# Battery-powered crop-spraying helicopter, 17 litres

**Who and why**
- Spraying contractors with small, wet or terraced fields that a tractor can't enter.
- They want an unmanned single-rotor helicopter, since its downwash pushes the spray into the crop.

**Goals**
- Payload: 17 litres (17 kg).
- Hover: at least 8 minutes at full load on one battery.
- Spraying: a full tank emptied within 8 minutes, over a strip 5 m wide.
- If the motor stops in the air, the pilot can still steer it down.

**Handling**
- Ready to fly without liquid: at most 17 kg, so two people can lift it.
- Folded for the road: on a load floor of 2.4 x 0.6 m.
- One person folds it and changes the battery without tools.
- All power can be cut by hand with the bodywork on.

**Must work with**
- Our field battery: 44.4 V, 16 Ah, 190 x 76 x 130 mm, 3.9 kg, with a keyed two-pole socket in its side.

**Environment**
- 0 to 40 °C, rain, dust and pesticide mist; rinsed daily.

**Volume and cost**
- 200 a year.
- Parts and labour: at most 4,500 dollars each, battery excluded.
- Tooling: at most 30,000 dollars in all.

**Our shop and suppliers**
- We build light unmanned aircraft. We have machining, sheet-metal, welding, printing, composite and electronics shops, and regular suppliers for castings, forgings, extrusions, pressings, mouldings, gears, heat treatment and coating.

**Design reasoning**

## What a full tank asks of the rotor

I budget 14.4 kg with battery, so 31.4 kg full, and size the head for 320 N of lift.

A 2,240 mm rotor sweeps 3.94 m². Its induced speed is √(320 / (2 × 1.2 × 3.94)) = 5.8 m/s, so the ideal power is 1.86 kW. At an assumed 65% rotor efficiency, with 0.39 kW for the tail, that makes 3.25 kW, or 27 N m at 1,150 rpm. At 86% drive efficiency the battery gives 85 A. Using 80% of its charge, it lasts 12.8 Ah / 85 A = 9.0 minutes.

A 1,800 mm rotor needs 2,240 / 1,800 times the power: 106 A and 7.2 minutes, which fails.

The tail shaft stands 1,350 mm behind the mast. Seen from above, main blade (1,120) and tail blade (200) then stay about 30 mm apart.

## Layout choices

| Question | Chosen | Rejected, and why |
|---|---|---|
| 12:1 reduction | two toothed-belt stages, 20:60 and 22:88 | one stage: 240 teeth, 382 mm across, over the tank's fillers; gears: an oil-tight case |
| Tail drive | belt with a quarter twist in the tail tube | shaft: two bevel boxes; own motor: a second controller and long power leads |
| Tank | one saddle tank under the mast | two side tanks: two outlets, and uneven emptying rolls the machine |
| Frame | two aluminium plates, 64 mm apart | carbon plates: lighter, but against the cost aim |
| Bodywork | vacuum-formed ASA halves | hand-laid glass-epoxy: too much labour for the cost aim |

The battery lies in the nose, 322 mm ahead of the mast, and balances the tail.

## From motor to mast

The 5.5 kW motor gives 32 N m at the rotor continuously and 48 N m at peak, against 27 N m needed. Even at the brief's 34 kg, hover asks about 29 N m.

A one-way clutch sits between the first belt stage and the countershaft. The tail belt leaves from the countershaft, so both rotors run on together when the motor stops. The clutch is rated at 20 N m and sees 48 / 4 = 12 N m at peak.

The motor's mount and a lower bearing block form one carrier. A jack screw draws it along slots to tension the first belt. An eccentric roller tensions the second.

The hollow 15 mm mast runs in three bearings; a 19 mm shoulder carries the lift. Main pulley and head each hold it by a 6 mm cross bolt: 48 N m / 15 mm = 3.2 kN, or 113 MPa in each shear plane.

## Holding and steering the blades

Each 450 g blade pulls 0.45 × 0.585 m × (120 rad/s)² = 3.8 kN. A thrust bearing in the grip passes this to a 12 mm spindle, held in rubber dampers. The blade bolt is also the folding hinge.

Three servos move the swashplate. Collective needs 31 × sin 8° = 4.3 mm and tilt 52 × sin 8° = 7.2 mm, together 11.5 mm; a 20 mm horn gives 12.9 mm at 40°.

At 13° pitch a blade, taken as a flat strip, tries to flatten with 0.72 N m, or 23 N at its 31 mm arm. Two blades on three servos ask 15 N × 20 mm = 0.3 N m each, against 1.1 N m continuous. Gust loads come on top and need testing.

The four-blade tail rotor turns at 5,175 rpm on an 8 mm shaft in two bearings. Its servo needs an estimated 0.2 N m before friction, against 0.7 N m continuous.

## Carrying and spreading 17 litres

The tank hangs by two grooves on rubber-sleeved rails between the landing hoops. Its floor slopes to a flat-bottomed sump with one outlet under the mast.

Five nozzles reach 850 mm to each side, 76% of the rotor's radius, to keep spray out of the tip vortices. The pump gives 2.5 L/min at 3 bar, so 17 litres take 6.8 minutes. The nozzles would pass about 3 L/min at 3 bar, so the line settles a little above 2 bar.

The carbon spray arms fold aft after a quick-release pin is pulled.

## How 200 a year are made

The tooling limit rules out dies for metal pieces. Moulds go only where the shape demands one.

| Pieces | Material | Process and what it asks |
|---|---|---|
| Side plates | 7075 | laser-cut, dowel holes reamed |
| Bearing blocks, clamps | 6061 | milled, drilled and tapped from several sides; round inside corners |
| Hub, grips, swashplate | 7075 | turned or milled, anodised |
| Mast, spindle, tail shaft | 420 stainless | turned, hardened, ground |
| Countershaft | 16MnCr5 | case-hardened for the clutch rollers |
| Large pulleys | 6061, 7075 | turned, grooves milled, hard-anodised |
| Cross bars | 6061 | sawn from square bar |
| Trays, brackets | 5052 | laser-cut and folded |
| Landing gear | 6061 tube | bent, coped, welded, powder-coated |
| Tank | HDPE | rotationally moulded |
| Tail blades, 800 a year | PA6-GF30 | injection-moulded |
| Arm brackets, nozzle holders, electronics box | PA12 | powder-printed, no tools |
| Canopy | ASA | vacuum-formed over a drafted shape, trimmed |

Bought: main blades, carbon tubes, motor, speed controller, servos, belts, small pulleys, bearings, pump and nozzles.

## Wires and hoses in a wet machine

The positive lead runs from the battery through an arming plug on the right plate, below the canopy's edge, to the speed controller; the return lead runs there directly. Both circuit boards are varnished and sit in a gasketed box on rubber mounts. Looms enter by sealed grommets and are tied along the left plate and the tail tube. Spray hoses are tied behind the arms, with slack at the hinges.

## Building and servicing it

1. Seat the bearings; stack shafts, pulleys and belts.
2. Close the side plates on blocks, clamps and bars; add the motor's carrier.
3. Fit swashplate, head and links.
4. Slide in the tail tube, fit the tail shaft in its belt, tension the belt, build the tail rotor and fit the struts.
5. Weld the landing gear, hang the tank in it and clamp it under the frame.
6. Fit pump, arms, hoses and electronics, then battery, canopy and blades. The arming plug goes in last.

For a battery change, four thumb screws free the canopy and two straps and a plug free the pack.

## Verdict against the brief

| Target | Verdict |
|---|---|
| 17 litres | to be tested on the first tank: about 17.5 by estimate, only 3% spare |
| 8 min hover | to be tested: 9.0 by calculation, or 9.0 × (320 / 334)^1.5 = 8.4 if the changes below bring it to the brief's 34 kg, and then 8.4 × √(1.13 / 1.2) = 8.2 in air at 40 °C, all with an assumed rotor efficiency |
| Empty in 8 min | met: 6.8 at the pump's rating |
| 5 m strip | to be tested, also for spray caught by the skids: the edge of the middle nozzle's fan just reaches their rear ends, and they will catch more once the hoops are taller, so the nozzles' places must be worked out again with the hoops |
| Steerable with motor stopped | missed if the speed controller or the battery fails; otherwise clutch and common tail drive provide it; to be tested |
| 17 kg | to be weighed: 15.3 by estimate, 6% over my budget, and the changes named below must fit in the 1.7 kg left |
| 2.4 x 0.6 m floor | met: 2,097 x about 455 mm, blades folded aft; the wider hoops must stay within 600 mm |
| No tools | met: hand-folded blades, pins, thumb screws, straps |
| Field battery | size met: 190 mm long in a 191 mm tray, 130 mm high in 136 mm; the buyer must still confirm its socket's pattern and that it may give 85 A in hover and 170 A at peak |
| Power cut by hand | met: arming plug; the back-up battery adds a second plug to pull |
| Weather, chemicals | to be tested, from 0 to 40 °C; the heat of motor and speed controller under the canopy must be worked out first |
| Unit and tooling cost | not costed: parts, labour and moulds must be priced against 4,500 and 30,000 dollars before release; served by aluminium plates, formed canopy, printed brackets and few moulds |

Still open, each with what it needs:
- The landing gear has no springs. By estimate it yields at 5.7 g, so a full machine must touch down below about 0.6 m/s. With the motor stopped it may land harder and tip over, blades turning: it needs taller, wider, springing hoops, sized and drop-tested for that landing, at some cost in weight.
- The skids end 310 mm behind the mast. At 210 mm the folded machine, without battery and canopy, would tip aft at an estimated 6.7°, while a 2 m ramp to a load floor 0.6 m high stands at 17°. With the centre of gravity an estimated 370 mm up, the extra 100 mm makes it arctan(tan 6.7° + 100 / 370) = 21°. Taller hoops lower this angle, so the length must be worked out again with them, and their drop test must include a tail-low landing on the skids' ends.
- Folded blades need a separate foam holder on the road, not in the model yet, and flat pitch: at 5° a tip moves 88 mm up or down.
- The folded spray arms pass their hook by only about 3 mm, too little to hold them on a rough road: their tubes must be lengthened.
- The tap's lever is 31 mm above the ground, so stubble can reach it, break the tap and spill pesticide. A shield must cover it, and the suction pipe and elbow behind it, from below. How it hangs is to be worked out with the new hoops: a second cross brace, at the front, would carry it but make them stiffer.
- The speed controller also feeds the servos. If it or the main battery fails, rather than the motor, steering is lost. A back-up battery, its size to be worked out, must then feed servos and flight electronics, with its own pull plug outside the canopy.

The model that follows still lacks the back-up battery, springing hoops and tap shield. Each protects people, so I will release the helicopter only with all three.

design.py (build123d, millimetres) builds the pieces and their assembly, and ends with product, the parts list, where each made piece names the folder of its shop programs. Part 1 of 4:

FILE: design.py
"""Electric crop-spraying helicopter, 17 litres. x forward, y left, z up; the mast is the z axis."""
import math
from bisect import bisect
from functools import cache

from build123d import *


# ---- Threads and sheet
PITCH = {3: 0.5, 4: 0.7, 5: 0.8, 6: 1, 8: 1.25}
CLEAR = {3: 3.4, 4: 4.5, 5: 5.5, 6: 6.6}
PLATE, SHEET, HEAVY_SHEET = 1.9, 1.52, 2.66
MILL_R = 3.5  # inside corners of milled outlines
LEAD_IN = 0.4
SLIT, HUB_SLIT = 5.2, (2.4, 13)  # of every pinch clamp; width and depth in the hubs that close on the mast
DOWEL, DOWEL_L, DOWEL_IN, DOWEL_FIT = 3, 8, 5.5, 0.02  # ISO 2338 m6, tight in one piece and sliding in the other


def belt_centres(teeth_a, teeth_b, length):
    """Centre distance of an HTD 5M belt of that pitch length."""
    spare = length - 5 * (teeth_a + teeth_b) / 2
    return round((spare + math.sqrt(spare ** 2 - 2 * (5 * (teeth_a - teeth_b) / math.pi) ** 2)) / 4)


# ---- Drive: two HTD 5M stages of 12:1 in all, and a tail belt at 4.5 times rotor speed
BELT_PITCH, BELT_BACK, BELT_LAND = 5, 1.17, 0.57
GROOVE, GROOVE_R, GROOVE_FLARE, TOOTH_TIP_R = 2.2, 1.65, 6, 0.48  # HTD 5M pulley groove, ISO 13050
MOTOR_T, CLUTCH_T, PINION_T, MAIN_T, TAIL_DRIVE_T, TAIL_T = 20, 60, 22, 88, 18, 16
MOTOR_BELT_W, MAIN_BELT_W, TAIL_BELT_W = 20, 25, 9
COUNTER_X = belt_centres(MAIN_T, PINION_T, 500) - 2  # the tension roller takes up the rest
MOTOR_X = COUNTER_X + belt_centres(CLUTCH_T, MOTOR_T, 375)
MAIN_BELT_Z, BOOM_Z, MOTOR_BELT_Z = 364, 393, 412
TENSIONER_AT, TENSIONER_D, ECCENTRIC, ECCENTRIC_D, ECCENTRIC_SET = (79, -40), 32, 5, 20, 36  # on the main belt's slack side: 138 degrees of wrap on the pinion
FLANGE, PULLEY_HUB = 1.5, 7
MAIN_WEB, CLUTCH_WEB, RIM, WHEEL_HUB_R, CLUTCH_HUB_R = 5, 3, 4.5, 13, 15.5
MAST_D, MAST_BORE, MAST_Z0, MAST_Z1 = 15, 9.525, 324, 568
MAST_SHOULDER, MAST_OVER = (19, 6), 0.01  # the shoulder carries the lift; the length in the bearings is ground to k5
PULLEY_BOLT_Z, HUB_BOLT_Z, CROSS_BOLT, CROSS_BOLT_L = 343, 547, 6.01, 25  # reamed for the ground shanks of shoulder screws
COUNTER_D, COUNTER_OVER, SHAFT_FLAT = 12, 0.01, 0.5  # ground to m5
KEY, KEY_SEAT, KEY_WAY = (20, 4), 2.5, 1.8  # DIN 6885 A
CLUTCH, ROLLER_BITE, CLUTCH_WASHERS, CLUTCH_PLAY = (16, 22, 26), 0.02, (1, 1.5), 0.5  # roller clutch HFL1626; its sprung rollers press on the shaft
SEAT_UNDER = 0.01  # bearing seats N7
DECK, LOWER_DECK_Z, UPPER_DECK_Z, LOWER_COUNTER_Z, UPPER_COUNTER_Z, FRAME_TOP = 11, 335, 428, 341, 430, 477  # the blocks' inner faces
MOUNT, MOTOR_Z, PINION_BLOCK_Z = 8, 433.5, 391
PILLAR, PILLAR_SCREWS, PILLAR_DOWELS, JACK_BAR = (21, 30, -16, 16), 6, 12, (216, 396)  # the pillar makes one carrier of motor mount and pinion block
MOTOR_D, MOTOR_BASE, MOTOR_H, MOTOR_PCD, MOTOR_PILOT, MOTOR_SHAFT = 72, 59, 50, 30, 14, 8
B6002, B6901, B6806, B6800, B688, MR126 = (15, 32, 9), (12, 24, 6), (30, 42, 7), (10, 19, 5), (8, 16, 5), (6, 12, 4)  # ISO 15
GRIP_THRUST, TAIL_THRUST = (12, 23, 7.5), (6, 11.8, 4.5)
RING_GROOVE, STAR_GROOVE, YOKE_GROOVE, RING_LAND = (28.8, 0.8), (43.5, 0.9), (20.1, 0.6), 2  # diameter and width, for light spiral retaining rings

# ---- Frame
HALF = 32  # to the inside of a side plate
OUTSIDE = HALF + PLATE
LEG = 7  # width of a block's legs
MAST_LEGS, COUNTER_LEGS, MOUNT_LEGS, PINION_LEGS, TENSIONER_LEG = 12, 9, 14, 7.5, -37
FRAME_BOTTOM, TRAY_Z, ESC_Z, CLAMP_TOP = 270, 252, 412, 417
BAR, BAR_HOLES = 9.525, 19
TRAY_BARS, ESC_BARS, PUMP_BARS, STRUT_FOOT = (242, 396), (250, 342), (-229, -183), (-240, 350)
GUIDE_IDLER, KEEPER, GUIDES_X = (16, 11, 13), (10, 10, 12), -96  # rollers on the tail belt's back: diameter, width, length of the sleeve
GUIDE_BAR = (GUIDES_X, BOOM_Z - GUIDE_IDLER[2] / 2 - BAR / 2)
CROSS_BARS = [*((x, TRAY_Z - BAR / 2) for x in TRAY_BARS), *((x, ESC_Z - BAR / 2) for x in ESC_BARS), *((x, FRAME_BOTTOM + BAR / 2) for x in PUMP_BARS), STRUT_FOOT]
BOOM_CLAMPS, CLAMP_T, CLAMP_SCREWS, PINCH_Z, EAR = (-226, -126), 12, (18, -6), 27.5, 10
FOOT_X, FOOT_T, FOOT_JACKS = -146, 8, [(26.5, 7), (-26.5, -7)]
BATTERY, BATTERY_X, PAD, STRAPS, STRAP_W = (190, 76, 130), 322, 3, (285, 360), 20
TIE_SLOTS = [(-92, 466), (-26, 466), (26, 466), (74, 466), (146, 434), (236, 401)]
LEAD_HOLE, FUSE_SCREW = (84, 450), (290, 408)
ARMING, ARMING_SCREWS, PACK_SOCKET = (208, 290), 22.5, (392, 300)
PLATE_OUTLINE = [(-236, FRAME_BOTTOM, 3), (194, FRAME_BOTTOM, 8), (208, 232, 8), (270, 232, 50), (404, 240, 3), (404, TRAY_Z, 2), (222, TRAY_Z, 3), (222, 393, 4), (350, 398, 3), (350, ESC_Z, 2),
                 (226, ESC_Z, 8), (206, 438, 8), (122, 446, 10), (96, FRAME_TOP, 8), (-102, FRAME_TOP, 8), (-112, CLAMP_TOP, 4), (-234, CLAMP_TOP, 3), (-234, 362, 4), (-247, 357, 3), (-247, 342, 6), (-236, 322, 20)]
PLATE_WINDOWS = [[(-68, 347), (67, 347, 2), (67, 332, 1), (91, 332, 1), (91, 347, 2), (103, 347), (103, 385), (-68, 385)], [(54, 397), (156, 397), (156, 426.5), (54, 426.5)],  # the large pulleys and the tension roller stand out here
                 [(-214, 352), (-138, 352), (-138, 409), (-214, 409)], [(-80, 397), (40, 397), (40, 422), (-80, 422)], [(117, 346), (196, 346), (196, 377), (117, 377)],
                 [(-136, 281), (-66, 281), (-100, 326), (-136, 326)], [(-52, 281), (-14, 318), (-80, 318)], [(-38, 281), (46, 281), (4, 318)], [(60, 281), (86, 316), (22, 316)],
                 [(74, 281), (136, 281), (136, 316), (100, 316)], [(-224, 290), (-188, 290), (-188, 338), (-224, 338)], [(-112, 340), (-82, 340), (-82, 372), (-112, 372)]]

# ---- Rotor head
ROTOR_Z, ROTOR_R, AZIMUTH, BLADE_PITCH = 581, 1120, 4, 5
GRIP_D, HUB_HALF, STEM, HUB_DROP, HUB_TOP = 31, 24, 26, 41, 15
SPINDLE_D, SPINDLE_HALF, DAMPER_D, DAMPER_L = 12, 72, 20, 10
GRIP_X0, THRUST_X, FORK_X, BLADE_BOLT_X, GRIP_X1 = 25, 57.5, 80, 115, 128
FORK_D, FORK_GAP, FORK_FLAT, GRIP_FLAT, ARM_SCREWS, ARM_FOOT, ARM_T = 35, 18, 15.5, 14.5, (39, 50), 5.5, 8
GRIP_MOUTH, BLADE_BOLT, GRIP_BUSH, TAIL_BUSH = 24.4, 8.1, (12, 15), (6.5, 8.5)  # the forks' bushes and their flanges
BUSH_FLANGE, BUSH_PLAY, ROOT_PLAY = 1, 0.03, 0.1  # the bolt draws a fork's tines onto the root
CHORD, NOSE_AHEAD, ROOT_R, ROOT_NECK, BLADE_FOLD = 78, 22, 18, 45, 125
ROOT_T = FORK_GAP - ROOT_PLAY
SWASH_Z, SWASH_R, RING_R = 521, 52, 31  # radii of the lower and the upper ball links
GUIDE_X, GUIDE_PIN_Z, GUIDE_BOSS, ROLLER_D = 44, -10.5, 32, 6
SWASH_DISH, SWASH_BEARING_Z = -6.5, -15.5  # from the ball's middle
DRIVER_Z, DRIVER_ARM, DRIVER_LINK = 559, 33, 30
BALL_D, BALL_HALF, EYE_D, EYE_W, ROD_END_L = 7, 4, 10, 2.6, 18
PIVOT_D, PIVOT_L = 4, 6  # shoulder screws of the link hinges
SERVO_Z, HORN, HORN_FACE, SERVO_SWING = 452, 20, 16.6, 40
SERVO_CASE, SERVO_AXIS, SERVO_HOLES, SERVO_EAR, SERVO_DOWN = (40.4, 20), 10.1, (49.5, 10), 2.5, 26.7  # standard servo
FRONT_SERVO_X, REAR_SERVO_X, SERVO_SPACER = SWASH_R / 2 + HORN, -SWASH_R - HORN, 12

# ---- Tail
BOOM_D, BOOM_X0, BOOM_X1, TAIL_X = 40, -116, -1308, -1350
TAIL_R, TAIL_HUB_Y, TAIL_PITCH, TAIL_AZIMUTH, TAIL_CHORD, TAIL_NOSE = 200, 76, 5, 45, 30, 8.5
TAIL_CLAMPS, RING_OD, CLAMP_SIDE, CLAMP_PAD, PAD_SCREWS = (50, 78), 46, 26, 27, 7  # the clamps' places ahead of the tail shaft
CHEEK_T, CHEEK_HALF = 6, 17
TAIL_SHAFT_D, TAIL_SHAFT_OUT, TAIL_HUB_HALF, TAIL_HUB_T, TAIL_BOSS, TAIL_PIN = 8, 92, 14, 12, (17, 10), (2.5, 16)
TAIL_GRIP_D, TAIL_GRIP_X0, TAIL_BALL_X, TAIL_THRUST_X, TAIL_FORK_X, TAIL_BOLT_X, TAIL_GRIP_X1 = 17, 14.5, 21.75, 24.5, 39.5, 49, 56
TAIL_FORK_GAP, TAIL_FLAT, TAIL_LINK, TAIL_BOLT = 5, 8, 18, 4.1  # on that flat the ball's screw ends 1 short of the spindle
SPIDER_T, SPIDER_BOSS, YOKE_T = 6, 8, 8
CRANK_X, CRANK_REACH, TAIL_SERVO_X, SERVO_CLAMP_X = 30, 66, 125, 164
TAIL_HORN, TAIL_SWING, CRANK_POST, CRANK_SCREWS = 14, 41, (-7, -10.5), 3.5
STRUT_CLAMP_X, STRUT_CLAMP_T, STRUT_D, STRUT_EYE, STRUT_NECK = -872, 20, 8, 4, 14
RADIO_X, RADIO, RADIO_LEAN, RADIO_TIES = -580, (100, 22, 7), 55, 18
GUARD_D, GUARD_DROP, GUARD_BEND, GUARD_R, GUARD_TIP = 6.35, 58, 40, 60, 152
HOOK_DROP, HOOK_Y, HOOK_LIP = 66, 40, (56, -49)

# ---- Undercarriage
HOOP_X, HOOP_Z, HOOP_D, HOOP_R, SPLAY = 163, 310, 15.875, 50, 11.5
HOOP_WALL, TUBE_WALL, LEG_HOLE = 2.4, 1.2, 5.2
TRACK, SKID_D, SKID_X0, SKID_X1, TOE_R, TOE_ANGLE, TOE = 420, 15.875, -310, 208, 60, 30, 32  # long enough aft for a loading ramp
SKID_Z = SKID_D / 2
BRACE_Z, BRACE_D, CROSS_BRACE_D = 95, 14.287, 9.525
SLEEVE_D, SLEEVE_L = 8, 16  # spacers keep the bolts from crushing the tubes
SADDLE_T, SADDLE_BOLTS, SADDLE_SCREWS, SADDLE_GAP = 10, 13, (5, 14), 0.5

# ---- Tank and spray gear
TANK_L, TANK_W, TANK_CORNER, TANK_TOP, TANK_KNEE, TANK_FLOOR, TANK_WALL = 302, 376, 75, 344, 197, 85, 3.2
SUMP, TANK_EDGE = (96, 130, 36), 9
SLOT_HALF, SLOT_FLOOR, RAIL_Y, RAIL_D, RAIL_GROOVE = 52, 266, 66, 9.525, 20  # the slot's floor would meet the frame before a lobe met the main pulley
CUSHION_D, CUSHION_L, CUSHION_X = 21.5, 40, 115  # rubber sleeves on the rails fill the grooves
FILLER_Y, FILLER_D, FILLER_H, FILLER_HOLE, CAP_D = 128, 60, 39, 50, 72  # necks S60 x 6 and 28 mm
OUTLET_D, OUTLET_H, OUTLET_HOLE, SUCTION_Z, STRAINER_X = 28, 16, 12, 46, -141
TICKS, TICK_Z0, TICK_STEP = 11, 220, 11
ARM_X, ARM_Y, ARM_Z, ARM_D, ARM_BORE, ARM_L = -194, 180, 228, 22, 20, 692
HINGE_LEAN, ARM_STOP, ROOT_FLATS, ROOT_D, ROOT_L = 9.7, 99.25, 12, 22, 42  # the arms fold aft and up into their hook
ROOT_TONGUE, ROOT_SPIGOT, LATCH_R, FORK_HALF, FORK_PLAY, FORK_BUSH = 38, 35, 25, 14.8, 0.3, (5.05, 9, 8)
NOZZLES, NOZZLE_AHEAD, HOLDER_R, HOLDER_W = (430, 850), 19, 16, 24
NOZZLE_STEM, STEM_HOLE = 37, 12.3  # M12 x 1
HOSE_TIES = (240, 345, 485, 625, 765)
PUMP_X, CENTRE_NOZZLE_X, BRACKET_STEP_X, BRACKET_R, HEAVY_R, MANIFOLD_Z = -206, -286, -264, 2, 3, 143
PUMP_FEET = [(PUMP_X + s * 22, y) for s in (-1, 1) for y in (42, 58)]

# ---- Avionics
BOX, BOX_X, BOX_WALL, BOX_BOSS = (124, 76, 53.2), -178, 2, 10
BAY, GASKET, GASKET_W, GASKET_SQUEEZE = 24, 3, 4.5, 0.9  # the plugs lie in a bay on the left
LOOM_ENTRIES = {"Front": (1, 50, 38, 12, 8), "Tail": (-1, 50, 38, 10, 6), "Pump": (-1, 50, 15, 8, 4.5)}  # end of the box, y, z, hole, bore
ISOLATOR_H, ISOLATOR_Y = 8, 19
BOARD, BOARD_HOLES, BOARD_GAP = (118, 70, 1.6), (108, 60), 20

# ---- Canopy: x, half width, bottom, top, height of the widest line
CANOPY_ROWS = [(-150, 75, 300, 492, 420), (-90, 77, 285, 492, 412), (0, 87, 255, 490, 385), (85, 96, 232, 492, 355), (160, 100, 220, 497, 335), (240, 100, 215, 486, 320),
               (327, 94, 215, 459, 308), (411, 78, 226, 419, 300), (493, 48, 253, 361, 293), (530, 26, 270, 326, 291), (547, 0, 290, 290, 290)]
CANOPY_FULL, CANOPY_DRAFT, CANOPY_WALL, CANOPY_SEAM = 2.5, 3, 1.1, 0.18
CANOPY_TRIM = [(-130, 405, 8), (20, 381, 300), (161, 346, 300), (244, 325, 22), (244, 190, 0), (600, 190, 0), (600, 520, 0), (125, 520, 0), (45, 470, 100), (-3, 461, 200), (-130, 461, 12)]
FRONT_POST, REAR_POST, GROMMET_HOLE, GROMMET_LIP = (210, 350), (-94, 434), 8, 2
VENT, VENT_D = (195, 32), 16  # in the crown, over the motor's fan
TAPE_W, TAPE_T = 30, 0.4


# ======== Modelling helpers
X, Y, Z = Vector(1, 0, 0), Vector(0, 1, 0), Vector(0, 0, 1)
ON_BASE = (Align.CENTER, Align.CENTER, Align.MIN)
SIDES = (-1, 1)


def sin(degrees):
    return math.sin(math.radians(degrees))


def cos(degrees):
    return math.cos(math.radians(degrees))


def aim(at, z_way, x_way=None):
    """The place at a point whose z axis, and x axis if it matters, point those ways."""
    z_way = Vector(z_way).normalized()
    x_way = Vector(x_way) if x_way is not None else (X if abs(z_way.X) < 0.9 else Y)
    return Plane(Vector(at), x_way - z_way * x_way.dot(z_way), z_way).location


def rod(at, way, d, length, mode=Mode.ADD):
    with Locations(aim(at, way)):
        Cylinder(d / 2, length, align=ON_BASE, mode=mode)


def hole(at, way, d, depth):
    rod(at, way, d, depth, Mode.SUBTRACT)


def tapped(at, way, d, depth):
    """A blind thread with its pilot hole."""
    hole(at, way, d, depth)
    hole(at, way, round(d - PITCH[d], 1), depth + 3 * PITCH[d])


def seat(at, way, d, depth):
    """A bearing seat with its lead-in."""
    hole(at, way, d, depth)
    with Locations(aim(at, way)):
        Cone(d / 2 + LEAD_IN, d / 2, LEAD_IN, align=ON_BASE, mode=Mode.SUBTRACT)


def block(x0, x1, y0, y1, z0, z1, mode=Mode.ADD):
    with Locations(((x0 + x1) / 2, (y0 + y1) / 2, (z0 + z1) / 2)):
        Box(abs(x1 - x0), abs(y1 - y0), abs(z1 - z0), mode=mode)


def strip(x0, x1, y0, y1, mode=Mode.ADD):
    with Locations(((x0 + x1) / 2, (y0 + y1) / 2)):
        Rectangle(abs(x1 - x0), abs(y1 - y0), mode=mode)


def outline(corners, radius=0):
    """A sketch through corners (x, y) or (x, y, radius)."""
    if sum(a[0] * b[1] - b[0] * a[1] for a, b in zip(corners, [*corners[1:], corners[0]])) < 0:
        corners = corners[::-1]
    with BuildSketch() as sketch:
        Polygon(*[c[:2] for c in corners], align=None)
        for c in corners:
            if r := c[2] if len(c) > 2 else radius:
                fillet(sketch.vertices().sort_by_distance((*c[:2], 0))[0], r)
    return sketch.sketch


def inside_corners(sketch):
    """The corners of a sketch that a milling cutter leaves round."""
    face, found = sketch.faces()[0], []
    for corner in face.vertices():
        at = Vector(corner)
        ways = [e.tangent_at(t) * (1 - 2 * t) for e in face.edges() for t in (0, 1) if (e.position_at(t) - at).length < 1e-5]
        between = ways[0] + ways[1]
        if between.length > 0.05 and not face.is_inside(at + between.normalized() * 0.05):
            found.append(corner)
    return found


def eased(profile):
    """A lathe profile of (r, z), in which (r, z, c) is a corner with a chamfer c."""
    points = []
    for before, p, after in zip([profile[-1], *profile], profile, [*profile[1:], profile[0]]):
        for q in (before, after) if len(p) > 2 else (None,):
            f = p[2] / math.dist(p[:2], q[:2]) if q else 0
            points.append((p[0] + (q[0] - p[0]) * f, p[1] + (q[1] - p[1]) * f) if q else p)
    return points


def half_section(profile):
    return Plane.XZ * outline(eased(profile))


def sleeve_profile(bore, d, length, c=0.3):
    return [(bore / 2, 0, c), (d / 2, 0, c), (d / 2, length, c), (bore / 2, length, c)]


def shaft_profile(d, z0, z1):
    return [(0, z0), (d / 2, z0, 0.6), (d / 2, z1, 0.6), (0, z1)]


def make_ring(bore, d, length):
    with BuildPart() as ring:
        with BuildSketch():
            Circle(d / 2)
            if bore:
                Circle(bore / 2, mode=Mode.SUBTRACT)
        extrude(amount=length)
    return ring.part


def bent_path(start, heading, moves):
    """A bender's path in the XY plane: a number is a feed, (angle, radius) a bend to the left."""
    at, way, edges = Vector(start), Vector(heading), []
    for move in moves:
        if isinstance(move, tuple):
            angle, radius = move
            out = way.cross(Z) * math.copysign(radius, angle)
            edges.append(Edge.make_three_point_arc(at, *(at - out + out.rotate(Axis.Z, angle * f) for f in (0.5, 1))))
            way = way.rotate(Axis.Z, angle)
        else:
            edges.append(Edge.make_line(at, at + way * move))
        at = edges[-1].position_at(1)
    return Wire(edges)


def pitch_r(teeth):
    return teeth * BELT_PITCH / (2 * math.pi)


def tip_r(teeth):
    return round(pitch_r(teeth) - BELT_LAND, 2)


@cache
def pulley_outline(teeth):
    tip = tip_r(teeth)
    root = Vector(tip - GROOVE + GROOVE_R, 0)
    flank = [root + Vector(run, GROOVE_R).rotate(Axis.Z, GROOVE_FLARE) for run in (0, GROOVE)]
    with BuildSketch() as groove:
        with BuildLine():
            sides = Polyline(*flank, *[(p.X, -p.Y) for p in flank[::-1]])
            ThreePointArc(sides @ 1, (tip - GROOVE, 0), sides @ 0)
        make_face()
    with BuildSketch() as wheel:
        Circle(tip)
        with PolarLocations(0, teeth):
            add(groove.sketch, mode=Mode.SUBTRACT)
        fillet([v for v in wheel.vertices() if Vector(v).length > tip - 0.01], TOOTH_TIP_R)
    return wheel.sketch


def pulley_grooves(teeth, z0, z1):
    with BuildSketch(Plane.XY.offset(z0)) as waste:
        Circle(tip_r(teeth) + 1)
        add(pulley_outline(teeth), mode=Mode.SUBTRACT)
    extrude(waste.sketch, amount=z1 - z0, mode=Mode.SUBTRACT)


def servo_holes(x, toward):
    """The four ear holes of a servo whose output is at x and whose short end points toward +x or -x."""
    return [(x - toward * SERVO_AXIS + i * SERVO_HOLES[0] / 2, j * SERVO_HOLES[1] / 2) for i in SIDES for j in SIDES]


def leg_y(z):
    """Half the distance between two legs at that height."""
    return TRACK / 2 - (z - SKID_Z) * sin(SPLAY) / cos(SPLAY)


# ======== Frame
MAST_DECKS = [z - DECK / 2 for z in (LOWER_DECK_Z, UPPER_DECK_Z + DECK, FRAME_TOP)]
COUNTER_DECKS = [LOWER_COUNTER_Z - MOUNT / 2, UPPER_COUNTER_Z + MOUNT / 2]
PLATE_DOWELS = [*((0, z) for z in MAST_DECKS), *((COUNTER_X, z) for z in COUNTER_DECKS)]
FIXED_SCREWS = [*((s * MAST_LEGS, z) for s in SIDES for z in MAST_DECKS), *((COUNTER_X + x, z) for z, rear in zip(COUNTER_DECKS, (TENSIONER_LEG, -COUNTER_LEGS)) for x in (rear, COUNTER_LEGS)),
                *((x, BOOM_Z + z) for x in BOOM_CLAMPS for z in CLAMP_SCREWS), GUIDE_BAR, JACK_BAR, *CROSS_BARS[:-1]]
SLOT_SCREWS = [(MOTOR_X + s * legs, top - MOUNT / 2) for legs, top in ((MOUNT_LEGS, MOTOR_Z), (PINION_LEGS, PINION_BLOCK_Z)) for s in SIDES]
SADDLE_HOLES = [(i * HOOP_X + j * SADDLE_SCREWS[0], HOOP_Z + SADDLE_SCREWS[1]) for i in SIDES for j in SIDES]
SERVO_SEATS = ((FRONT_SERVO_X, 1), (REAR_SERVO_X, -1))


def plate_blank():
    with BuildPart() as plate:
        with BuildSketch():
            add(outline(PLATE_OUTLINE))
            for window in PLATE_WINDOWS:
                add(outline(window, 4), mode=Mode.SUBTRACT)
            with Locations(*[(s * HOOP_X, HOOP_Z - 25) for s in SIDES]):
                SlotCenterToCenter(50, HOOP_D + 1, rotation=90, mode=Mode.SUBTRACT)
            with Locations(*[(x, TRAY_Z) for x in STRAPS]):
                RectangleRounded(STRAP_W + 4, 5, 1.5, mode=Mode.SUBTRACT)
            with Locations(*[(x - toward * SERVO_AXIS, SERVO_Z) for x, toward in SERVO_SEATS]):
                RectangleRounded(SERVO_CASE[0] + 0.6, SERVO_CASE[1] + 0.6, 1, mode=Mode.SUBTRACT)
            with Locations(*FIXED_SCREWS, *SADDLE_HOLES, STRUT_FOOT, FRONT_POST, REAR_POST, FUSE_SCREW, *[(ARMING[0], ARMING[1] + s * ARMING_SCREWS) for s in SIDES],
                           *[(x, SERVO_Z + z) for at in SERVO_SEATS for x, z in servo_holes(*at)]):
                Circle(CLEAR[3] / 2, mode=Mode.SUBTRACT)
            with Locations(*SLOT_SCREWS):  # they guide the motor's carrier, which a jack screw draws forward
                SlotCenterToCenter(4, 3.1, mode=Mode.SUBTRACT)
            with Locations(*TIE_SLOTS):
                SlotOverall(6, 2.5, mode=Mode.SUBTRACT)
            with Locations(*[(x, BOOM_Z - PINCH_Z) for x in BOOM_CLAMPS], (MOTOR_X, JACK_BAR[1])):  # a key reaches the pinch screws and the motor pulley's set screws
                Circle(2.75, mode=Mode.SUBTRACT)
            with Locations(LEAD_HOLE):
                Circle(8, mode=Mode.SUBTRACT)
        extrude(amount=PLATE)
    return plate.part


def make_side_plate():
    with BuildPart() as plate:
        add(plate_blank())
        for at in PLATE_DOWELS:
            hole(at, Z, DOWEL + DOWEL_FIT, PLATE)
    return plate.part


def bridge(ring_r, legs):
    """Outline of a bearing ring that two pairs of legs hold between the side plates."""
    Circle(ring_r)
    for s in SIDES:
        strip(s * legs - LEG / 2, s * legs + LEG / 2, -HALF, HALF)


def beam(ring_r, legs):
    """The same with solid ends, which take a dowel between their screws."""
    Circle(ring_r)
    Rectangle(2 * legs + LEG, 2 * HALF)


def dowel_holes(z):
    for s in SIDES:
        hole((0, s * HALF, z), Y * -s, DOWEL - DOWEL_FIT, DOWEL_IN + 2)


def leg_threads(legs, z, rear=None):
    for x in (rear or -legs, legs):
        for s in SIDES:
            tapped((x, s * HALF, z), Y * -s, 3, 8)


def bearing_pocket(bearing, through, sunk=0):
    seat((0, 0, 0), -Z, bearing[1] - SEAT_UNDER, bearing[2] + sunk)
    hole((0, 0, 0), -Z, bearing[1] - 3, through)


def bearing_block(bearing, ring_r, legs, thick):
    with BuildPart() as housing:
        with BuildSketch() as plan:
            beam(ring_r, legs)
            fillet(inside_corners(plan), MILL_R)
        extrude(amount=-thick)
        bearing_pocket(bearing, thick)
        leg_threads(legs, -thick / 2)
        dowel_holes(-thick / 2)
    return housing.part


def make_mast_block():
    return bearing_block(B6002, 19.5, MAST_LEGS, DECK)


def make_countershaft_block():
    return bearing_block(B6901, 15.5, COUNTER_LEGS, MOUNT)


def make_tensioner_block():
    """The countershaft's lower bearing, with a lug for the main belt's tension roller."""
    x, y = TENSIONER_AT[0] - COUNTER_X, TENSIONER_AT[1]
    with BuildPart() as housing:
        with BuildSketch() as plan:
            beam(15.5, COUNTER_LEGS)
            strip(TENSIONER_LEG - LEG / 2, TENSIONER_LEG + LEG / 2, -HALF, HALF)
            strip(TENSIONER_LEG, 0, -HALF, 14 - HALF)
            with Locations((x, y + 8)):
                SlotCenterToCenter(16, 16, rotation=90)
            fillet(inside_corners(plan), MILL_R)
        extrude(amount=-MOUNT)
        bearing_pocket(B6901, MOUNT)
        leg_threads(COUNTER_LEGS, -MOUNT / 2, TENSIONER_LEG)
        dowel_holes(-MOUNT / 2)
        hole((x, y, 0), -Z, 6, MOUNT)
    return housing.part


PILLAR_X, PILLAR_H = sum(PILLAR[:2]) / 2, MOTOR_Z - MOUNT - PINION_BLOCK_Z


def make_pinion_block():
    with BuildPart() as housing:
        with BuildSketch() as plan:
            bridge(13, PINION_LEGS)
            strip(PINION_LEGS, *PILLAR[1:])
            fillet(inside_corners(plan), MILL_R)
        extrude(amount=-MOUNT)
        bearing_pocket(B688, MOUNT)
        leg_threads(PINION_LEGS, -MOUNT / 2)
        for s in SIDES:
            hole((PILLAR_X, s * PILLAR_SCREWS, 0), -Z, CLEAR[3], MOUNT)
            hole((PILLAR_X, s * PILLAR_DOWELS, 0), -Z, DOWEL + DOWEL_FIT, MOUNT)
    return housing.part


def make_top_block():
    with BuildPart() as top:
        with BuildSketch() as plan:
            beam(19.5, MAST_LEGS)
            strip(0, GUIDE_X, -4, 4)
            strip(GUIDE_X - 12, GUIDE_X, -9, 9)
            fillet(inside_corners(plan), MILL_R)
        extrude(amount=-DECK)
        bearing_pocket(B6002, DECK)
        leg_threads(MAST_LEGS, -DECK / 2)
        dowel_holes(-DECK / 2)
        for s in SIDES:
            tapped((GUIDE_X, s * 5, -DECK / 2), -X, 3, 8)
    return top.part


MOTOR_SCREWS = [(MOTOR_PCD / 2 * cos(a), MOTOR_PCD / 2 * sin(a)) for a in range(45, 360, 90)]


def make_motor_mount():
    with BuildPart() as mount:
        with BuildSketch() as plan:
            bridge(22, MOUNT_LEGS)
            strip(MOUNT_LEGS, *PILLAR[1:])
            fillet(inside_corners(plan), 5)
        extrude(amount=-MOUNT)
        block(*PILLAR, 0, PILLAR_H)
        seat((0, 0, -MOUNT), Z, MOTOR_PILOT, MOUNT)
        with Locations(*MOTOR_SCREWS):
            CounterBoreHole(CLEAR[4] / 2, 4.25, 3, MOUNT)
        leg_threads(MOUNT_LEGS, -MOUNT / 2)
        for s in SIDES:
            tapped((PILLAR_X, s * PILLAR_SCREWS, PILLAR_H), -Z, 3, 9)
            hole((PILLAR_X, s * PILLAR_DOWELS, PILLAR_H), -Z, DOWEL - DOWEL_FIT, DOWEL_IN)
        hole((PILLAR[0], 0, MOTOR_Z - MOUNT - JACK_BAR[1]), X, 4, PILLAR[1] - PILLAR[0])
    return mount.part


def pinch(z):
    """The screw across a clamp's slit: clear in one ear, tapped in the other."""
    hole((0, -PINCH_Z, z), -X, CLEAR[4], EAR)
    hole((0, -PINCH_Z, z), X, 4, EAR)


def make_boom_clamp():
    """The upper half is screwed between the plates; the slit lower half closes on the tube."""
    top = CLAMP_TOP - BOOM_Z
    with BuildPart() as clamp:
        with BuildSketch() as face:
            Circle(RING_OD / 2)
            strip(-EAR, EAR, -PINCH_Z - 9, 0)
            strip(-HALF, HALF, CLAMP_SCREWS[1] - 4, top)
            fillet(inside_corners(face), 2.6)
            Circle(BOOM_D / 2, mode=Mode.SUBTRACT)
            strip(-SLIT / 2, SLIT / 2, -BOOM_D, 0, Mode.SUBTRACT)
        extrude(amount=CLAMP_T / 2, both=True)
        pinch(0)
        for s in SIDES:
            tapped((s * ISOLATOR_Y, top, 0), -Y, 3, 7)
            for y in CLAMP_SCREWS:
                tapped((s * HALF, y, 0), X * -s, 3, 7.5)
    return clamp.part


def make_boom_foot():
    """Pinned to the tail tube and sliding between the plates, it keeps the tail square; its jack screws push the boom aft."""
    with BuildPart() as foot:
        with BuildSketch() as face:
            Circle(RING_OD / 2)
            RectangleRounded(2 * HALF - 0.2, 24, 1)
            fillet(inside_corners(face), MILL_R)
            Circle(BOOM_D / 2 + 0.05, mode=Mode.SUBTRACT)
        extrude(amount=FOOT_T / 2, both=True)
        hole((-HALF, 0, 0), X, 4, 2 * HALF)
        for at in FOOT_JACKS:
            hole((*at, -FOOT_T / 2), Z, 4, FOOT_T)
    return foot.part


def plain_bar():
    Box(BAR, 2 * HALF, BAR)
    for s in SIDES:
        tapped((0, s * HALF, 0), Y * -s, 3, 7.5)


def make_cross_bar():
    with BuildPart() as bar:
        plain_bar()
        for s in SIDES:
            hole((0, s * BAR_HOLES, BAR / 2), -Z, 3, BAR)
    return bar.part


def make_jack_bar():
    with BuildPart() as bar:
        plain_bar()
        hole((BAR / 2, 0, 0), -X, CLEAR[4], BAR)
    return bar.part


def make_saddle():
    with BuildPart() as saddle:
        with BuildSketch() as face:
            strip(-SADDLE_BOLTS - 5, SADDLE_BOLTS + 5, SADDLE_GAP, SADDLE_SCREWS[1] + 4)
            Circle(HOOP_D / 2, mode=Mode.SUBTRACT)
        extrude(amount=-SADDLE_T)
        for s in SIDES:
            hole((s * SADDLE_SCREWS[0], SADDLE_SCREWS[1], 0), -Z, 3, SADDLE_T)
            hole((s * SADDLE_BOLTS, 0, -SADDLE_T / 2), Y, CLEAR[4], 20)
    return saddle.part


def make_saddle_cap():
    wide = SADDLE_BOLTS + 5
    with BuildPart() as cap:
        with BuildSketch():
            add(outline([(-wide, -SADDLE_GAP, 0), (-wide, -12, 2), (wide, -12, 2), (wide, -SADDLE_GAP, 0)]))
            Circle(HOOP_D / 2, mode=Mode.SUBTRACT)
        extrude(amount=-SADDLE_T)
        for s in SIDES:
            hole((s * SADDLE_BOLTS, 0, -SADDLE_T / 2), -Y, 4, 12)
    return cap.part


TRAY_HALF, TRAY_W, TRAY_LIP = BATTERY[0] / 2 + 0.5, 80, 14
TRAY_HOLES = [(x - BATTERY_X, s * BAR_HOLES) for x in TRAY_BARS for s in SIDES]
TRAY_WINDOW = (48, 40, 6)


def make_battery_tray():
    inner, outer, r = TRAY_HALF, TRAY_HALF + SHEET, BRACKET_R
    with BuildPart() as tray:
        extrude(Plane.XZ * outline([(-outer, TRAY_LIP, 0), (-outer, 0, r + SHEET), (outer, 0, r + SHEET), (outer, TRAY_LIP, 0),
                                    (inner, TRAY_LIP, 0), (inner, SHEET, r), (-inner, SHEET, r), (-inner, TRAY_LIP, 0)]), amount=TRAY_W / 2, both=True)
        with BuildSketch():
            RectangleRounded(*TRAY_WINDOW)
            with Locations(*TRAY_HOLES):
                Circle(CLEAR[3] / 2)
        extrude(amount=SHEET, mode=Mode.SUBTRACT)
    return tray.part


def make_battery_pad():
    with BuildPart() as pad:
        with BuildSketch():
            RectangleRounded(BATTERY[0] - 8, BATTERY[1], 4)
            with Locations(*TRAY_HOLES):
                Circle(4.5, mode=Mode.SUBTRACT)
        extrude(amount=PAD)
    return pad.part


def make_swash_guide():
    foot, pin = FRAME_TOP - DECK / 2, SWASH_Z + GUIDE_PIN_Z
    with BuildPart() as guide:
        with BuildSketch():
            add(outline([(-10, -5, 2), (10, -5, 2), (10, 18, 6), (7.5, pin - foot + 16, 3), (-7.5, pin - foot + 16, 3), (-10, 18, 6)]))
            with Locations((0, pin - foot + 3)):
                SlotCenterToCenter(32, ROLLER_D + 0.2, rotation=90, mode=Mode.SUBTRACT)
            with GridLocations(10, 0, 2, 1):
                Circle(CLEAR[3] / 2, mode=Mode.SUBTRACT)
        extrude(amount=PLATE)
    return guide.part


ROLLER_PROFILE = [(2.05, -3.2), (4.5, -3.2, 0.3), (4.5, -1.7), (ROLLER_D / 2, -1.7), (ROLLER_D / 2, 1.7), (4.5, 1.7), (4.5, 3.2, 0.3), (2.05, 3.2)]


def make_guide_roller():
    """It slides on the swashplate's pin and runs in the guide's fork."""
    with BuildPart() as roller:
        revolve(half_section(ROLLER_PROFILE))
    return roller.part


# ======== Transmission
MAST_L, SHOULDER_Z, SEATS_L, SEATS_R = MAST_Z1 - MAST_Z0, UPPER_DECK_Z - MAST_Z0, FRAME_TOP - MAST_Z0, (MAST_D + MAST_OVER) / 2
MAST_PROFILE = [(MAST_BORE / 2, 0), (SEATS_R, 0, 0.6), (SEATS_R, SHOULDER_Z - MAST_SHOULDER[1]), (MAST_SHOULDER[0] / 2, SHOULDER_Z - MAST_SHOULDER[1] + 2), (MAST_SHOULDER[0] / 2, SHOULDER_Z),
                (SEATS_R, SHOULDER_Z), (SEATS_R, SEATS_L), (MAST_D / 2, SEATS_L + 1), (MAST_D / 2, MAST_L, 0.6), (MAST_BORE / 2, MAST_L)]
COUNTER_Z0 = LOWER_COUNTER_Z - B6901[2] - 1
MAIN_FACE, CLUTCH_FACE = MAIN_BELT_W + 2, MOTOR_BELT_W + 2
CLUTCH_Z, COUNTER_L, COUNTER_R = MOTOR_BELT_Z - CLUTCH_FACE / 2, UPPER_COUNTER_Z + B6901[2] + 1 - COUNTER_Z0, (COUNTER_D + COUNTER_OVER) / 2
JOURNAL = (CLUTCH_Z - CLUTCH_WASHERS[0] - COUNTER_Z0, CLUTCH_Z + CLUTCH[2] + CLUTCH_PLAY - COUNTER_Z0)  # the clutch's rollers run on it
COUNTER_PROFILE = [(0, 0), (COUNTER_R, 0, 0.6), (COUNTER_R, JOURNAL[0]), (CLUTCH[0] / 2, JOURNAL[0]), (CLUTCH[0] / 2, JOURNAL[1], 0.6), (COUNTER_R, JOURNAL[1]), (COUNTER_R, COUNTER_L, 0.6), (0, COUNTER_L)]
KEY_AT = aim((KEY_SEAT - COUNTER_D / 2, 0, MAIN_BELT_Z - COUNTER_Z0), -X, Z)
COLLAR_L = 12
COLLAR_PROFILE = [(MAST_D / 2 + 0.015, 0, 0.3), (14, 0, 0.5), (14, COLLAR_L - 2, 0.5), (10, COLLAR_L - 2), (10, COLLAR_L), (MAST_D / 2 + 0.015, COLLAR_L, 0.3)]


def set_screw_z(width):
    """How far a small pulley's set screws lie from the middle of its belt."""
    return width / 2 + 1 + FLANGE + PULLEY_HUB / 2


COUNTER_FLATS = [z - set_screw_z(w) - COUNTER_Z0 + 1.5 for z, w in ((MAIN_BELT_Z, MAIN_BELT_W), (BOOM_Z, TAIL_BELT_W))]


def flats(d, places):
    for z in places:
        block(d / 2 - SHAFT_FLAT, d, -d, d, z - 4, z + 4, Mode.SUBTRACT)


def make_mast():
    with BuildPart() as mast:
        revolve(half_section(MAST_PROFILE))
        for z, way in ((PULLEY_BOLT_Z, X), (HUB_BOLT_Z, Y)):
            hole(Z * (z - MAST_Z0) - way * MAST_D, way, CROSS_BOLT, 2 * MAST_D)
    return mast.part


def make_mast_collar():
    with BuildPart() as collar:
        revolve(half_section(COLLAR_PROFILE))
        for way in (X, Y):
            hole((0, 0, 5), way, 5, 15)
    return collar.part


def make_countershaft():
    with BuildPart() as shaft:
        revolve(half_section(COUNTER_PROFILE))
        flats(COUNTER_D, COUNTER_FLATS)
        with BuildSketch(Plane(KEY_AT)):
            SlotOverall(*KEY)
        extrude(amount=KEY[1], mode=Mode.SUBTRACT)
    return shaft.part


MAIN_HUB = MAIN_BELT_Z - MAIN_FACE / 2 - LOWER_DECK_Z
MAIN_PULLEY_PROFILE = [(MAST_D / 2 + 0.015, -MAIN_HUB, 0.3), (10, -MAIN_HUB), (10, 1 - MAIN_HUB), (WHEEL_HUB_R + 2, 1 - MAIN_HUB, 0.3), (WHEEL_HUB_R + 2, 0),
                       (tip_r(MAIN_T), 0), (tip_r(MAIN_T), MAIN_FACE), (MAST_D / 2 + 0.015, MAIN_FACE, 0.3)]
CLUTCH_SEAT = CLUTCH[1] - 0.04  # R7, for a drawn cup in light metal
CLUTCH_PULLEY_PROFILE = [(CLUTCH_SEAT / 2, 0, 0.4), (tip_r(CLUTCH_T), 0), (tip_r(CLUTCH_T), CLUTCH_FACE), (CLUTCH_HUB_R - 0.5, CLUTCH_FACE),
                         (CLUTCH_HUB_R - 0.5, CLUTCH[2], 0.4), (CLUTCH_SEAT / 2, CLUTCH[2], 0.4)]


def large_pulley(profile, teeth, face, hub, web, window_d):
    rim = round(tip_r(teeth) - RIM)
    with BuildPart() as pulley:
        revolve(half_section(profile))
        with BuildSketch(Plane.XY.offset(web)):
            Circle(rim)
            Circle(hub, mode=Mode.SUBTRACT)
        extrude(amount=face, mode=Mode.SUBTRACT)
        with BuildSketch():
            with PolarLocations((rim + hub) / 2 + 0.5, 6, 30):
                Circle(window_d / 2)
        extrude(amount=face, mode=Mode.SUBTRACT)
        pulley_grooves(teeth, 0, face)
    return pulley.part


def make_main_pulley():
    with BuildPart() as pulley:
        add(large_pulley(MAIN_PULLEY_PROFILE, MAIN_T, MAIN_FACE, WHEEL_HUB_R, MAIN_WEB, 33))
        for s in SIDES:  # the fitted bolt drives, and draws the slit hub shut on the mast
            block(s * WHEEL_HUB_R, s * 20, -20, 20, -MAIN_HUB, -1, Mode.SUBTRACT)
        block(-HUB_SLIT[0] / 2, HUB_SLIT[0] / 2, -20, 20, -MAIN_HUB, HUB_SLIT[1] - MAIN_HUB, Mode.SUBTRACT)
        hole((-WHEEL_HUB_R, 0, PULLEY_BOLT_Z - LOWER_DECK_Z - MAIN_HUB), X, CROSS_BOLT, 2 * WHEEL_HUB_R)
    return pulley.part


def make_clutch_pulley():
    return large_pulley(CLUTCH_PULLEY_PROFILE, CLUTCH_T, CLUTCH_FACE, CLUTCH_HUB_R, CLUTCH_WEB, 22)


# ======== Rotor head
SPINDLE_PROFILE = shaft_profile(SPINDLE_D, -SPINDLE_HALF, SPINDLE_HALF)
GRIP_SEAT_R = (B6901[1] - SEAT_UNDER) / 2
GRIP_PROFILE = [(GRIP_SEAT_R, GRIP_X0, LEAD_IN), (GRIP_D / 2, GRIP_X0, 1), (GRIP_D / 2, SPINDLE_HALF - 4), (FORK_D / 2, FORK_X - 2), (FORK_D / 2, GRIP_X1, 0.5), (GRIP_MOUTH / 2, GRIP_X1, LEAD_IN),
                (GRIP_MOUTH / 2, SPINDLE_HALF + 2), (GRIP_SEAT_R, SPINDLE_HALF + 1), (GRIP_SEAT_R, THRUST_X),
                (6.5, THRUST_X), (6.5, GRIP_X0 + 7), (10, GRIP_X0 + 7), (10, GRIP_X0 + B6901[2]), (GRIP_SEAT_R, GRIP_X0 + B6901[2])]
BUTTON_PROFILE = [(1.7, 0), (9, 0, 0.3), (9, 2), (6, 4), (3.25, 4), (3.25, 2), (1.7, 2)]
STAR_R, STAR_TOP, STAR_SEAT_R, STAR_RIM, STAR_UNDER = SWASH_R - BALL_HALF, 5, (B6806[1] - SEAT_UNDER) / 2, 24.5, -14.5
SWASH_SHOULDER, SWASH_END, SPIGOT_R, RACE_R = SWASH_BEARING_Z + B6806[2], SWASH_BEARING_Z - RING_LAND, (B6806[0] + SEAT_UNDER) / 2, 13 - SEAT_UNDER
STAR_PROFILE = [(STAR_SEAT_R, SWASH_END - 2, LEAD_IN), (STAR_RIM - 0.5, SWASH_END - 2, 0.3), (STAR_RIM - 0.5, STAR_UNDER), (GUIDE_BOSS, STAR_UNDER), (STAR_R + 1, -8), (STAR_R + 1, STAR_TOP),
                (STAR_R - 7, STAR_TOP), (STAR_R - 7, SWASH_DISH, 1), (STAR_SEAT_R - 1.5, SWASH_DISH), (STAR_SEAT_R - 1.5, SWASH_SHOULDER), (STAR_SEAT_R, SWASH_SHOULDER)]
RING_LUG, RING_HALF = RING_R - BALL_HALF, 4.5
RING_PROFILE = [(11.5, SWASH_END, 0.5), (SPIGOT_R, SWASH_END, LEAD_IN), (SPIGOT_R, SWASH_SHOULDER), (16.5, SWASH_SHOULDER), (16.5, -RING_HALF), (RING_LUG + 1, -RING_HALF),
                (RING_LUG + 1, RING_HALF), (RACE_R, RING_HALF, LEAD_IN), (RACE_R, -RING_HALF), (11.5, -RING_HALF)]
SWASH_ANGLES = (60, -60, 180)


def make_hub():
    """The spindle lies along z, the mast comes in along +y."""
    with BuildPart() as hub:
        with BuildSketch() as face:
            Circle(GRIP_D / 2)
            strip(-STEM / 2, STEM / 2, -HUB_DROP, 0)
            fillet(inside_corners(face), 10)
        extrude(amount=STEM / 2, both=True)
        Cylinder(GRIP_D / 2 - 0.5, 2 * HUB_HALF)
        block(-STEM, STEM, HUB_TOP, STEM, -STEM / 2, STEM / 2, Mode.SUBTRACT)
        hole((0, 0, -HUB_HALF), Z, SPINDLE_D + 2, 2 * HUB_HALF)
        for s in SIDES:
            seat((0, 0, s * HUB_HALF), Z * -s, DAMPER_D, DAMPER_L)
        seat((0, -HUB_DROP, 0), Y, MAST_D + 0.03, MAST_Z1 - ROTOR_Z + HUB_DROP)
        block(-HUB_SLIT[0] / 2, HUB_SLIT[0] / 2, -HUB_DROP, HUB_SLIT[1] - HUB_DROP, -STEM, STEM, Mode.SUBTRACT)
        hole((-STEM / 2, HUB_BOLT_Z - ROTOR_Z, 0), X, CROSS_BOLT, STEM)
        hole((-STEM / 2, DRIVER_Z - ROTOR_Z, 0), X, 3, STEM)
        hole((0, 0, 0), Y, 3, HUB_TOP)
    return hub.part


def make_head_button():
    with BuildPart() as button:
        revolve(half_section(BUTTON_PROFILE))
    return button.part


def make_damper():
    return make_ring(SPINDLE_D - 0.2, DAMPER_D + 0.2, DAMPER_L + 0.3)  # free sizes: hub and spindle squeeze it


def make_spindle():
    with BuildPart() as spindle:
        revolve(half_section(SPINDLE_PROFILE))
        for s in SIDES:
            tapped((0, 0, s * SPINDLE_HALF), Z * -s, 8, 17)
    return spindle.part


def fork(x0, x1, gap, flat, corner):
    """Cuts a grip's fork, and the flats for its bolt."""
    extrude(Plane.XZ * outline([(-gap / 2, x0, corner), (gap / 2, x0, corner), (gap / 2, x1, 0), (-gap / 2, x1, 0)]), amount=20, both=True, mode=Mode.SUBTRACT)
    for s in SIDES:
        extrude(Plane.XZ * outline([(s * flat, x0, corner), (s * (flat + 10), x0, 0), (s * (flat + 10), x1, 0), (s * flat, x1, 0)]), amount=20, both=True, mode=Mode.SUBTRACT)


def make_grip():
    """The blade points along z, its bolt lies along x, the pitch arm stands on +y."""
    with BuildPart() as grip:
        revolve(half_section(GRIP_PROFILE))
        fork(FORK_X, GRIP_X1, FORK_GAP, FORK_FLAT, 3)
        block(-GRIP_D, GRIP_D, GRIP_FLAT, GRIP_D, GRIP_X0, THRUST_X, Mode.SUBTRACT)
        hole((-GRIP_D, 0, BLADE_BOLT_X), X, GRIP_BUSH[0], 2 * GRIP_D)
        for z in ARM_SCREWS:
            hole((0, 0, z), Y, 3, GRIP_D)
    return grip.part


def bush_profile(bore, d, flange, length):
    """Through a reamed hole in a tine it reaches the blade's root: the bolt clamps through solid metal and is loaded in shear."""
    return [(bore / 2, -BUSH_FLANGE, 0.2), (flange / 2, -BUSH_FLANGE, 0.2), (flange / 2, 0), ((d - BUSH_PLAY) / 2, 0), ((d - BUSH_PLAY) / 2, length, 0.3), (bore / 2, length, 0.2)]


GRIP_BUSH_PROFILE, TAIL_BUSH_PROFILE = bush_profile(BLADE_BOLT, *GRIP_BUSH, FORK_FLAT - FORK_GAP / 2), bush_profile(TAIL_BOLT, *TAIL_BUSH, TAIL_FLAT - TAIL_FORK_GAP / 2)


def make_grip_bush():
    with BuildPart() as bush:
        revolve(half_section(GRIP_BUSH_PROFILE))
    return bush.part


def make_pitch_arm():
    foot, end = GRIP_FLAT + ARM_FOOT, ARM_SCREWS[1] + 5
    with BuildPart() as arm:
        extrude(outline([(end, -GRIP_FLAT, 0), (end, -foot, 1), (32, -foot, MILL_R), (14, -RING_R - 4, 4), (BALL_HALF, -RING_R - 4, 1), (BALL_HALF, -RING_R + 4, 1),
                         (13, -RING_R + 4, MILL_R), (29, -GRIP_FLAT, 0)]), amount=ARM_T / 2, both=True)
        for x in ARM_SCREWS:
            hole((x, -foot, 0), Y, 3.2, ARM_FOOT)
        tapped((BALL_HALF, -RING_R, 0), X, 3, 7)
    return arm.part


def make_driver_arm():
    inner, outer, face = STEM / 2 + 0.1, STEM / 2 + PIVOT_L - 0.1, PIVOT_L / 2
    with BuildPart() as arm:
        extrude(outline([(-5, inner, 1), (21, inner, MILL_R), (28, face, 2), (DRIVER_ARM + 4, face, 1), (DRIVER_ARM + 4, face + 6, 1), (31, face + 6, MILL_R), (24, outer, 6), (-5, outer, 1)]), amount=3.5, both=True)
        hole((0, inner, 0), Y, PIVOT_D + 0.03, PIVOT_L)
        hole((DRIVER_ARM, face, 0), Y, 3, 6)
    return arm.part


def make_swash_star():
    with BuildPart() as star:
        revolve(half_section(STAR_PROFILE))
        hole(Z * SWASH_BEARING_Z, -Z, *STAR_GROOVE)
        with BuildSketch() as plan:
            Circle(STAR_RIM)
            with PolarLocations(STAR_R / 2, 3, SWASH_ANGLES[0]):
                Rectangle(STAR_R, 10)
            strip(0, GUIDE_BOSS, -4.5, 4.5)
            fillet(inside_corners(plan), 6.5)
        extrude(amount=25, both=True, mode=Mode.INTERSECT)
        for a in SWASH_ANGLES:
            way = X.rotate(Axis.Z, a)
            hole(way * STAR_R, -way, 3, 8)
        hole((GUIDE_BOSS, 0, GUIDE_PIN_Z), -X, 3.98, 14)
    return star.part


def make_swash_ring():
    """It turns with the mast and holds the ball, which therefore only slides."""
    with BuildPart() as ring:
        revolve(half_section(RING_PROFILE))
        with BuildSketch(Plane.XY.offset(SWASH_BEARING_Z)):
            Circle(RING_LUG)
            Circle(RING_GROOVE[0] / 2, mode=Mode.SUBTRACT)
        extrude(amount=-RING_GROOVE[1], mode=Mode.SUBTRACT)
        with BuildSketch() as plan:
            Circle(22.5)
            Rectangle(2 * RING_LUG, 8)
            Rectangle(8, 2 * RING_LUG)
            fillet(inside_corners(plan), MILL_R)
        extrude(amount=25, both=True, mode=Mode.INTERSECT)
        for way in (X, Y, -X, -Y):
            tapped(way * RING_LUG, -way, 3, 7)
    return ring.part

def blade_section(x, front, back, thick, tail, full=0.0):
    """A section from the nose at y = front to an edge `tail` thick at y = back: a NACA 00 foil, or with full = 1 the root's slab."""
    def half(u):
        foil = 5 * (0.2969 * math.sqrt(u) - 0.126 * u - 0.3516 * u ** 2 + 0.2843 * u ** 3 - 0.1036 * u ** 4)
        return (1 - full) * (tail / 2 + (thick - tail) * foil) + full * thick / 2
    shares = [(k / 12) ** 2 for k in range(13)]
    upper, lower = ([Vector(x, front + (back - front) * u, s * half(u)) for u in shares] for s in (1, -1))
    knots = [0.2 * u + 0.8 * math.sqrt(u + 0.01) for u in shares]
    return Face(Wire([Edge.make_spline(upper, parameters=knots), Edge.make_line(upper[-1], lower[-1]), Edge.make_spline(lower, parameters=knots), Edge.make_line(lower[0], upper[0])]))


BLADE_L = ROTOR_R - BLADE_BOLT_X
BLADE_ROWS = [(ROOT_NECK, -ROOT_R, ROOT_R, ROOT_T, 1, 1), (160, -NOSE_AHEAD, CHORD - NOSE_AHEAD, 13, 1.2), (BLADE_L - 50, -NOSE_AHEAD, CHORD - NOSE_AHEAD, 9.5, 1.2), (BLADE_L, -6, CHORD - NOSE_AHEAD, 5, 1.2)]


def make_main_blade():
    with BuildPart() as blade:
        loft([blade_section(*row) for row in BLADE_ROWS], ruled=True)
        revolve(half_section([(0, -ROOT_T / 2), (ROOT_R, -ROOT_T / 2, 0.8), (ROOT_R, ROOT_T / 2, 0.8), (0, ROOT_T / 2)]))
        block(0, ROOT_NECK, -ROOT_R, ROOT_R, -ROOT_T / 2, ROOT_T / 2)
        hole((0, 0, -ROOT_T), Z, BLADE_BOLT, 2 * ROOT_T)
    return blade.part


# ======== Tail
def tube_clamp(thick, pinch_at):
    with BuildPart() as clamp:
        with BuildSketch() as face:
            Circle(RING_OD / 2)
            strip(-EAR, EAR, -PINCH_Z - 5, 0)
            strip(-CLAMP_SIDE, CLAMP_SIDE, -PAD_SCREWS - 3.5, PAD_SCREWS + 3.5)
            strip(-6, 6, 0, CLAMP_PAD)
            fillet(inside_corners(face), 2.6)
            Circle(BOOM_D / 2, mode=Mode.SUBTRACT)
            strip(-SLIT / 2, SLIT / 2, -BOOM_D, 0, Mode.SUBTRACT)
        extrude(amount=thick / 2, both=True)
        pinch(pinch_at)
        hole((0, 0, 0), Y, 6, CLAMP_PAD)
        for y in (-PAD_SCREWS, PAD_SCREWS):
            hole((-CLAMP_SIDE, y, 0), X, 3, 2 * CLAMP_SIDE)
    return clamp.part


def make_tail_clamp():
    return tube_clamp(CLAMP_T, 0)


HOOK_SCREWS = [(s * (EAR + SLIT / 2) / 2, -PINCH_Z) for s in SIDES]


def make_strut_clamp():
    with BuildPart() as clamp:
        add(tube_clamp(STRUT_CLAMP_T, -5))
        for x, y in HOOK_SCREWS:
            tapped((x, y, STRUT_CLAMP_T / 2), -Z, 3, 7.5)
    return clamp.part


def make_arm_hook():
    """The tips of the folded spray arms are sprung over its lips."""
    y, z = HOOK_LIP
    half = [(11, -PINCH_Z + 5, 2), (11, -PINCH_Z - 3, 2), (HOOK_Y, -HOOK_DROP, 9), (y - 3, z + 2, 1), (y, z, 1), (HOOK_Y + 0.5, -HOOK_DROP - 6, 12), (6, -PINCH_Z - 5, 3)]
    with BuildPart() as hook:
        with BuildSketch():
            add(outline(half + [(-a, b, r) for a, b, r in half[::-1]]))
            with Locations(*HOOK_SCREWS):
                Circle(CLEAR[3] / 2, mode=Mode.SUBTRACT)
        extrude(amount=PLATE)
    return hook.part


KEEPER_X = -pitch_r(TAIL_T) - BELT_BACK - KEEPER[0] / 2  # this roller keeps the belt in the pulley's teeth


def make_tail_cheek():
    half = [(TAIL_CLAMPS[1] + CLAMP_T / 2, 12, 3), (CRANK_X + 6, CHEEK_HALF, 10), (CRANK_X - 6, CHEEK_HALF, 10), (-6, 12, 10), (KEEPER_X - 4, 3.5, 4)]
    with BuildPart() as cheek:
        with BuildSketch():
            add(outline(half + [(x, -y, r) for x, y, r in half[::-1]]))
            with Locations((CRANK_X - 2, 0)):
                SlotOverall(28, 12, mode=Mode.SUBTRACT)
            with Locations(*[(x, s * PAD_SCREWS) for x in TAIL_CLAMPS for s in SIDES]):
                Circle(1.6, mode=Mode.SUBTRACT)
        extrude(amount=-CHEEK_T)
        bearing_pocket(B688, CHEEK_T)
        hole((KEEPER_X, 0, 0), -Z, 3, CHEEK_T)
        for s in SIDES:
            tapped((CRANK_X, s * CHEEK_HALF, -CHEEK_T / 2), Y * -s, 3, 7)
    return cheek.part


TAIL_SHAFT_PROFILE = shaft_profile(TAIL_SHAFT_D, -CLAMP_SIDE - CHEEK_T, TAIL_SHAFT_OUT)
TAIL_PIN_AT = aim(Z * (TAIL_HUB_T + TAIL_BOSS[1]) / 2, X + Y, Z) * Pos(0, 0, -TAIL_PIN[1] / 2)  # from the hub's middle
TAIL_FLATS = [-set_screw_z(TAIL_BELT_W)]
LONG_SLEEVE = CLAMP_SIDE - (TAIL_BELT_W / 2 + 1 + FLANGE)
LONG_SLEEVE_PROFILE, SHORT_SLEEVE_PROFILE = (sleeve_profile(8.1, 10.5, length, 0.2) for length in (LONG_SLEEVE, LONG_SLEEVE - PULLEY_HUB))
TAIL_SEAT_R = (MR126[1] - SEAT_UNDER) / 2
TAIL_GRIP_PROFILE = [(TAIL_SEAT_R, TAIL_GRIP_X0, 0.3), (TAIL_GRIP_D / 2, TAIL_GRIP_X0, 0.4), (TAIL_GRIP_D / 2, TAIL_GRIP_X1, 0.3), (TAIL_SEAT_R, TAIL_GRIP_X1, 0.3), (TAIL_SEAT_R, TAIL_THRUST_X), (3.25, TAIL_THRUST_X),
                     (3.25, TAIL_GRIP_X0 + 4.5), (5, TAIL_GRIP_X0 + 4.5), (5, TAIL_GRIP_X0 + MR126[2]), (TAIL_SEAT_R, TAIL_GRIP_X0 + MR126[2])]
SLIDER_L = B6800[2] + SPIDER_BOSS + SPIDER_T
SLIDER_BORE = TAIL_SHAFT_D + 0.07  # the spider's press fit takes 0.02 of it
SLIDER_PROFILE = [(SLIDER_BORE / 2, -1, 0.2), (6.25, -1, 0.2), (6.25, 0), (5, 0), (5, SLIDER_L, 0.3), (SLIDER_BORE / 2, SLIDER_L, 0.2)]
TAIL_BALL_Y = (TAIL_FLAT + BALL_HALF) * cos(TAIL_PITCH)
SPIDER_FACE = round(TAIL_BALL_Y - PIVOT_L / 2, 2)
SPIDER_OUT = TAIL_HUB_Y - (TAIL_FLAT + BALL_HALF) * sin(TAIL_PITCH) - TAIL_LINK  # from the tube's middle
YOKE_OUT, YOKE_LAND = SPIDER_OUT - SPIDER_T / 2 - SPIDER_BOSS - B6800[2] / 2, (YOKE_T - B6800[2]) / 2
CRANK_OUT = CLAMP_SIDE + CHEEK_T / 2


def make_tail_shaft():
    with BuildPart() as shaft:
        revolve(half_section(TAIL_SHAFT_PROFILE))
        flats(TAIL_SHAFT_D, TAIL_FLATS)
        with Locations(Pos(0, 0, TAIL_HUB_Y) * TAIL_PIN_AT):
            Hole(TAIL_PIN[0] / 2)
    return shaft.part


def make_long_sleeve():
    with BuildPart() as sleeve:
        revolve(half_section(LONG_SLEEVE_PROFILE))
    return sleeve.part


def make_short_sleeve():
    with BuildPart() as sleeve:
        revolve(half_section(SHORT_SLEEVE_PROFILE))
    return sleeve.part
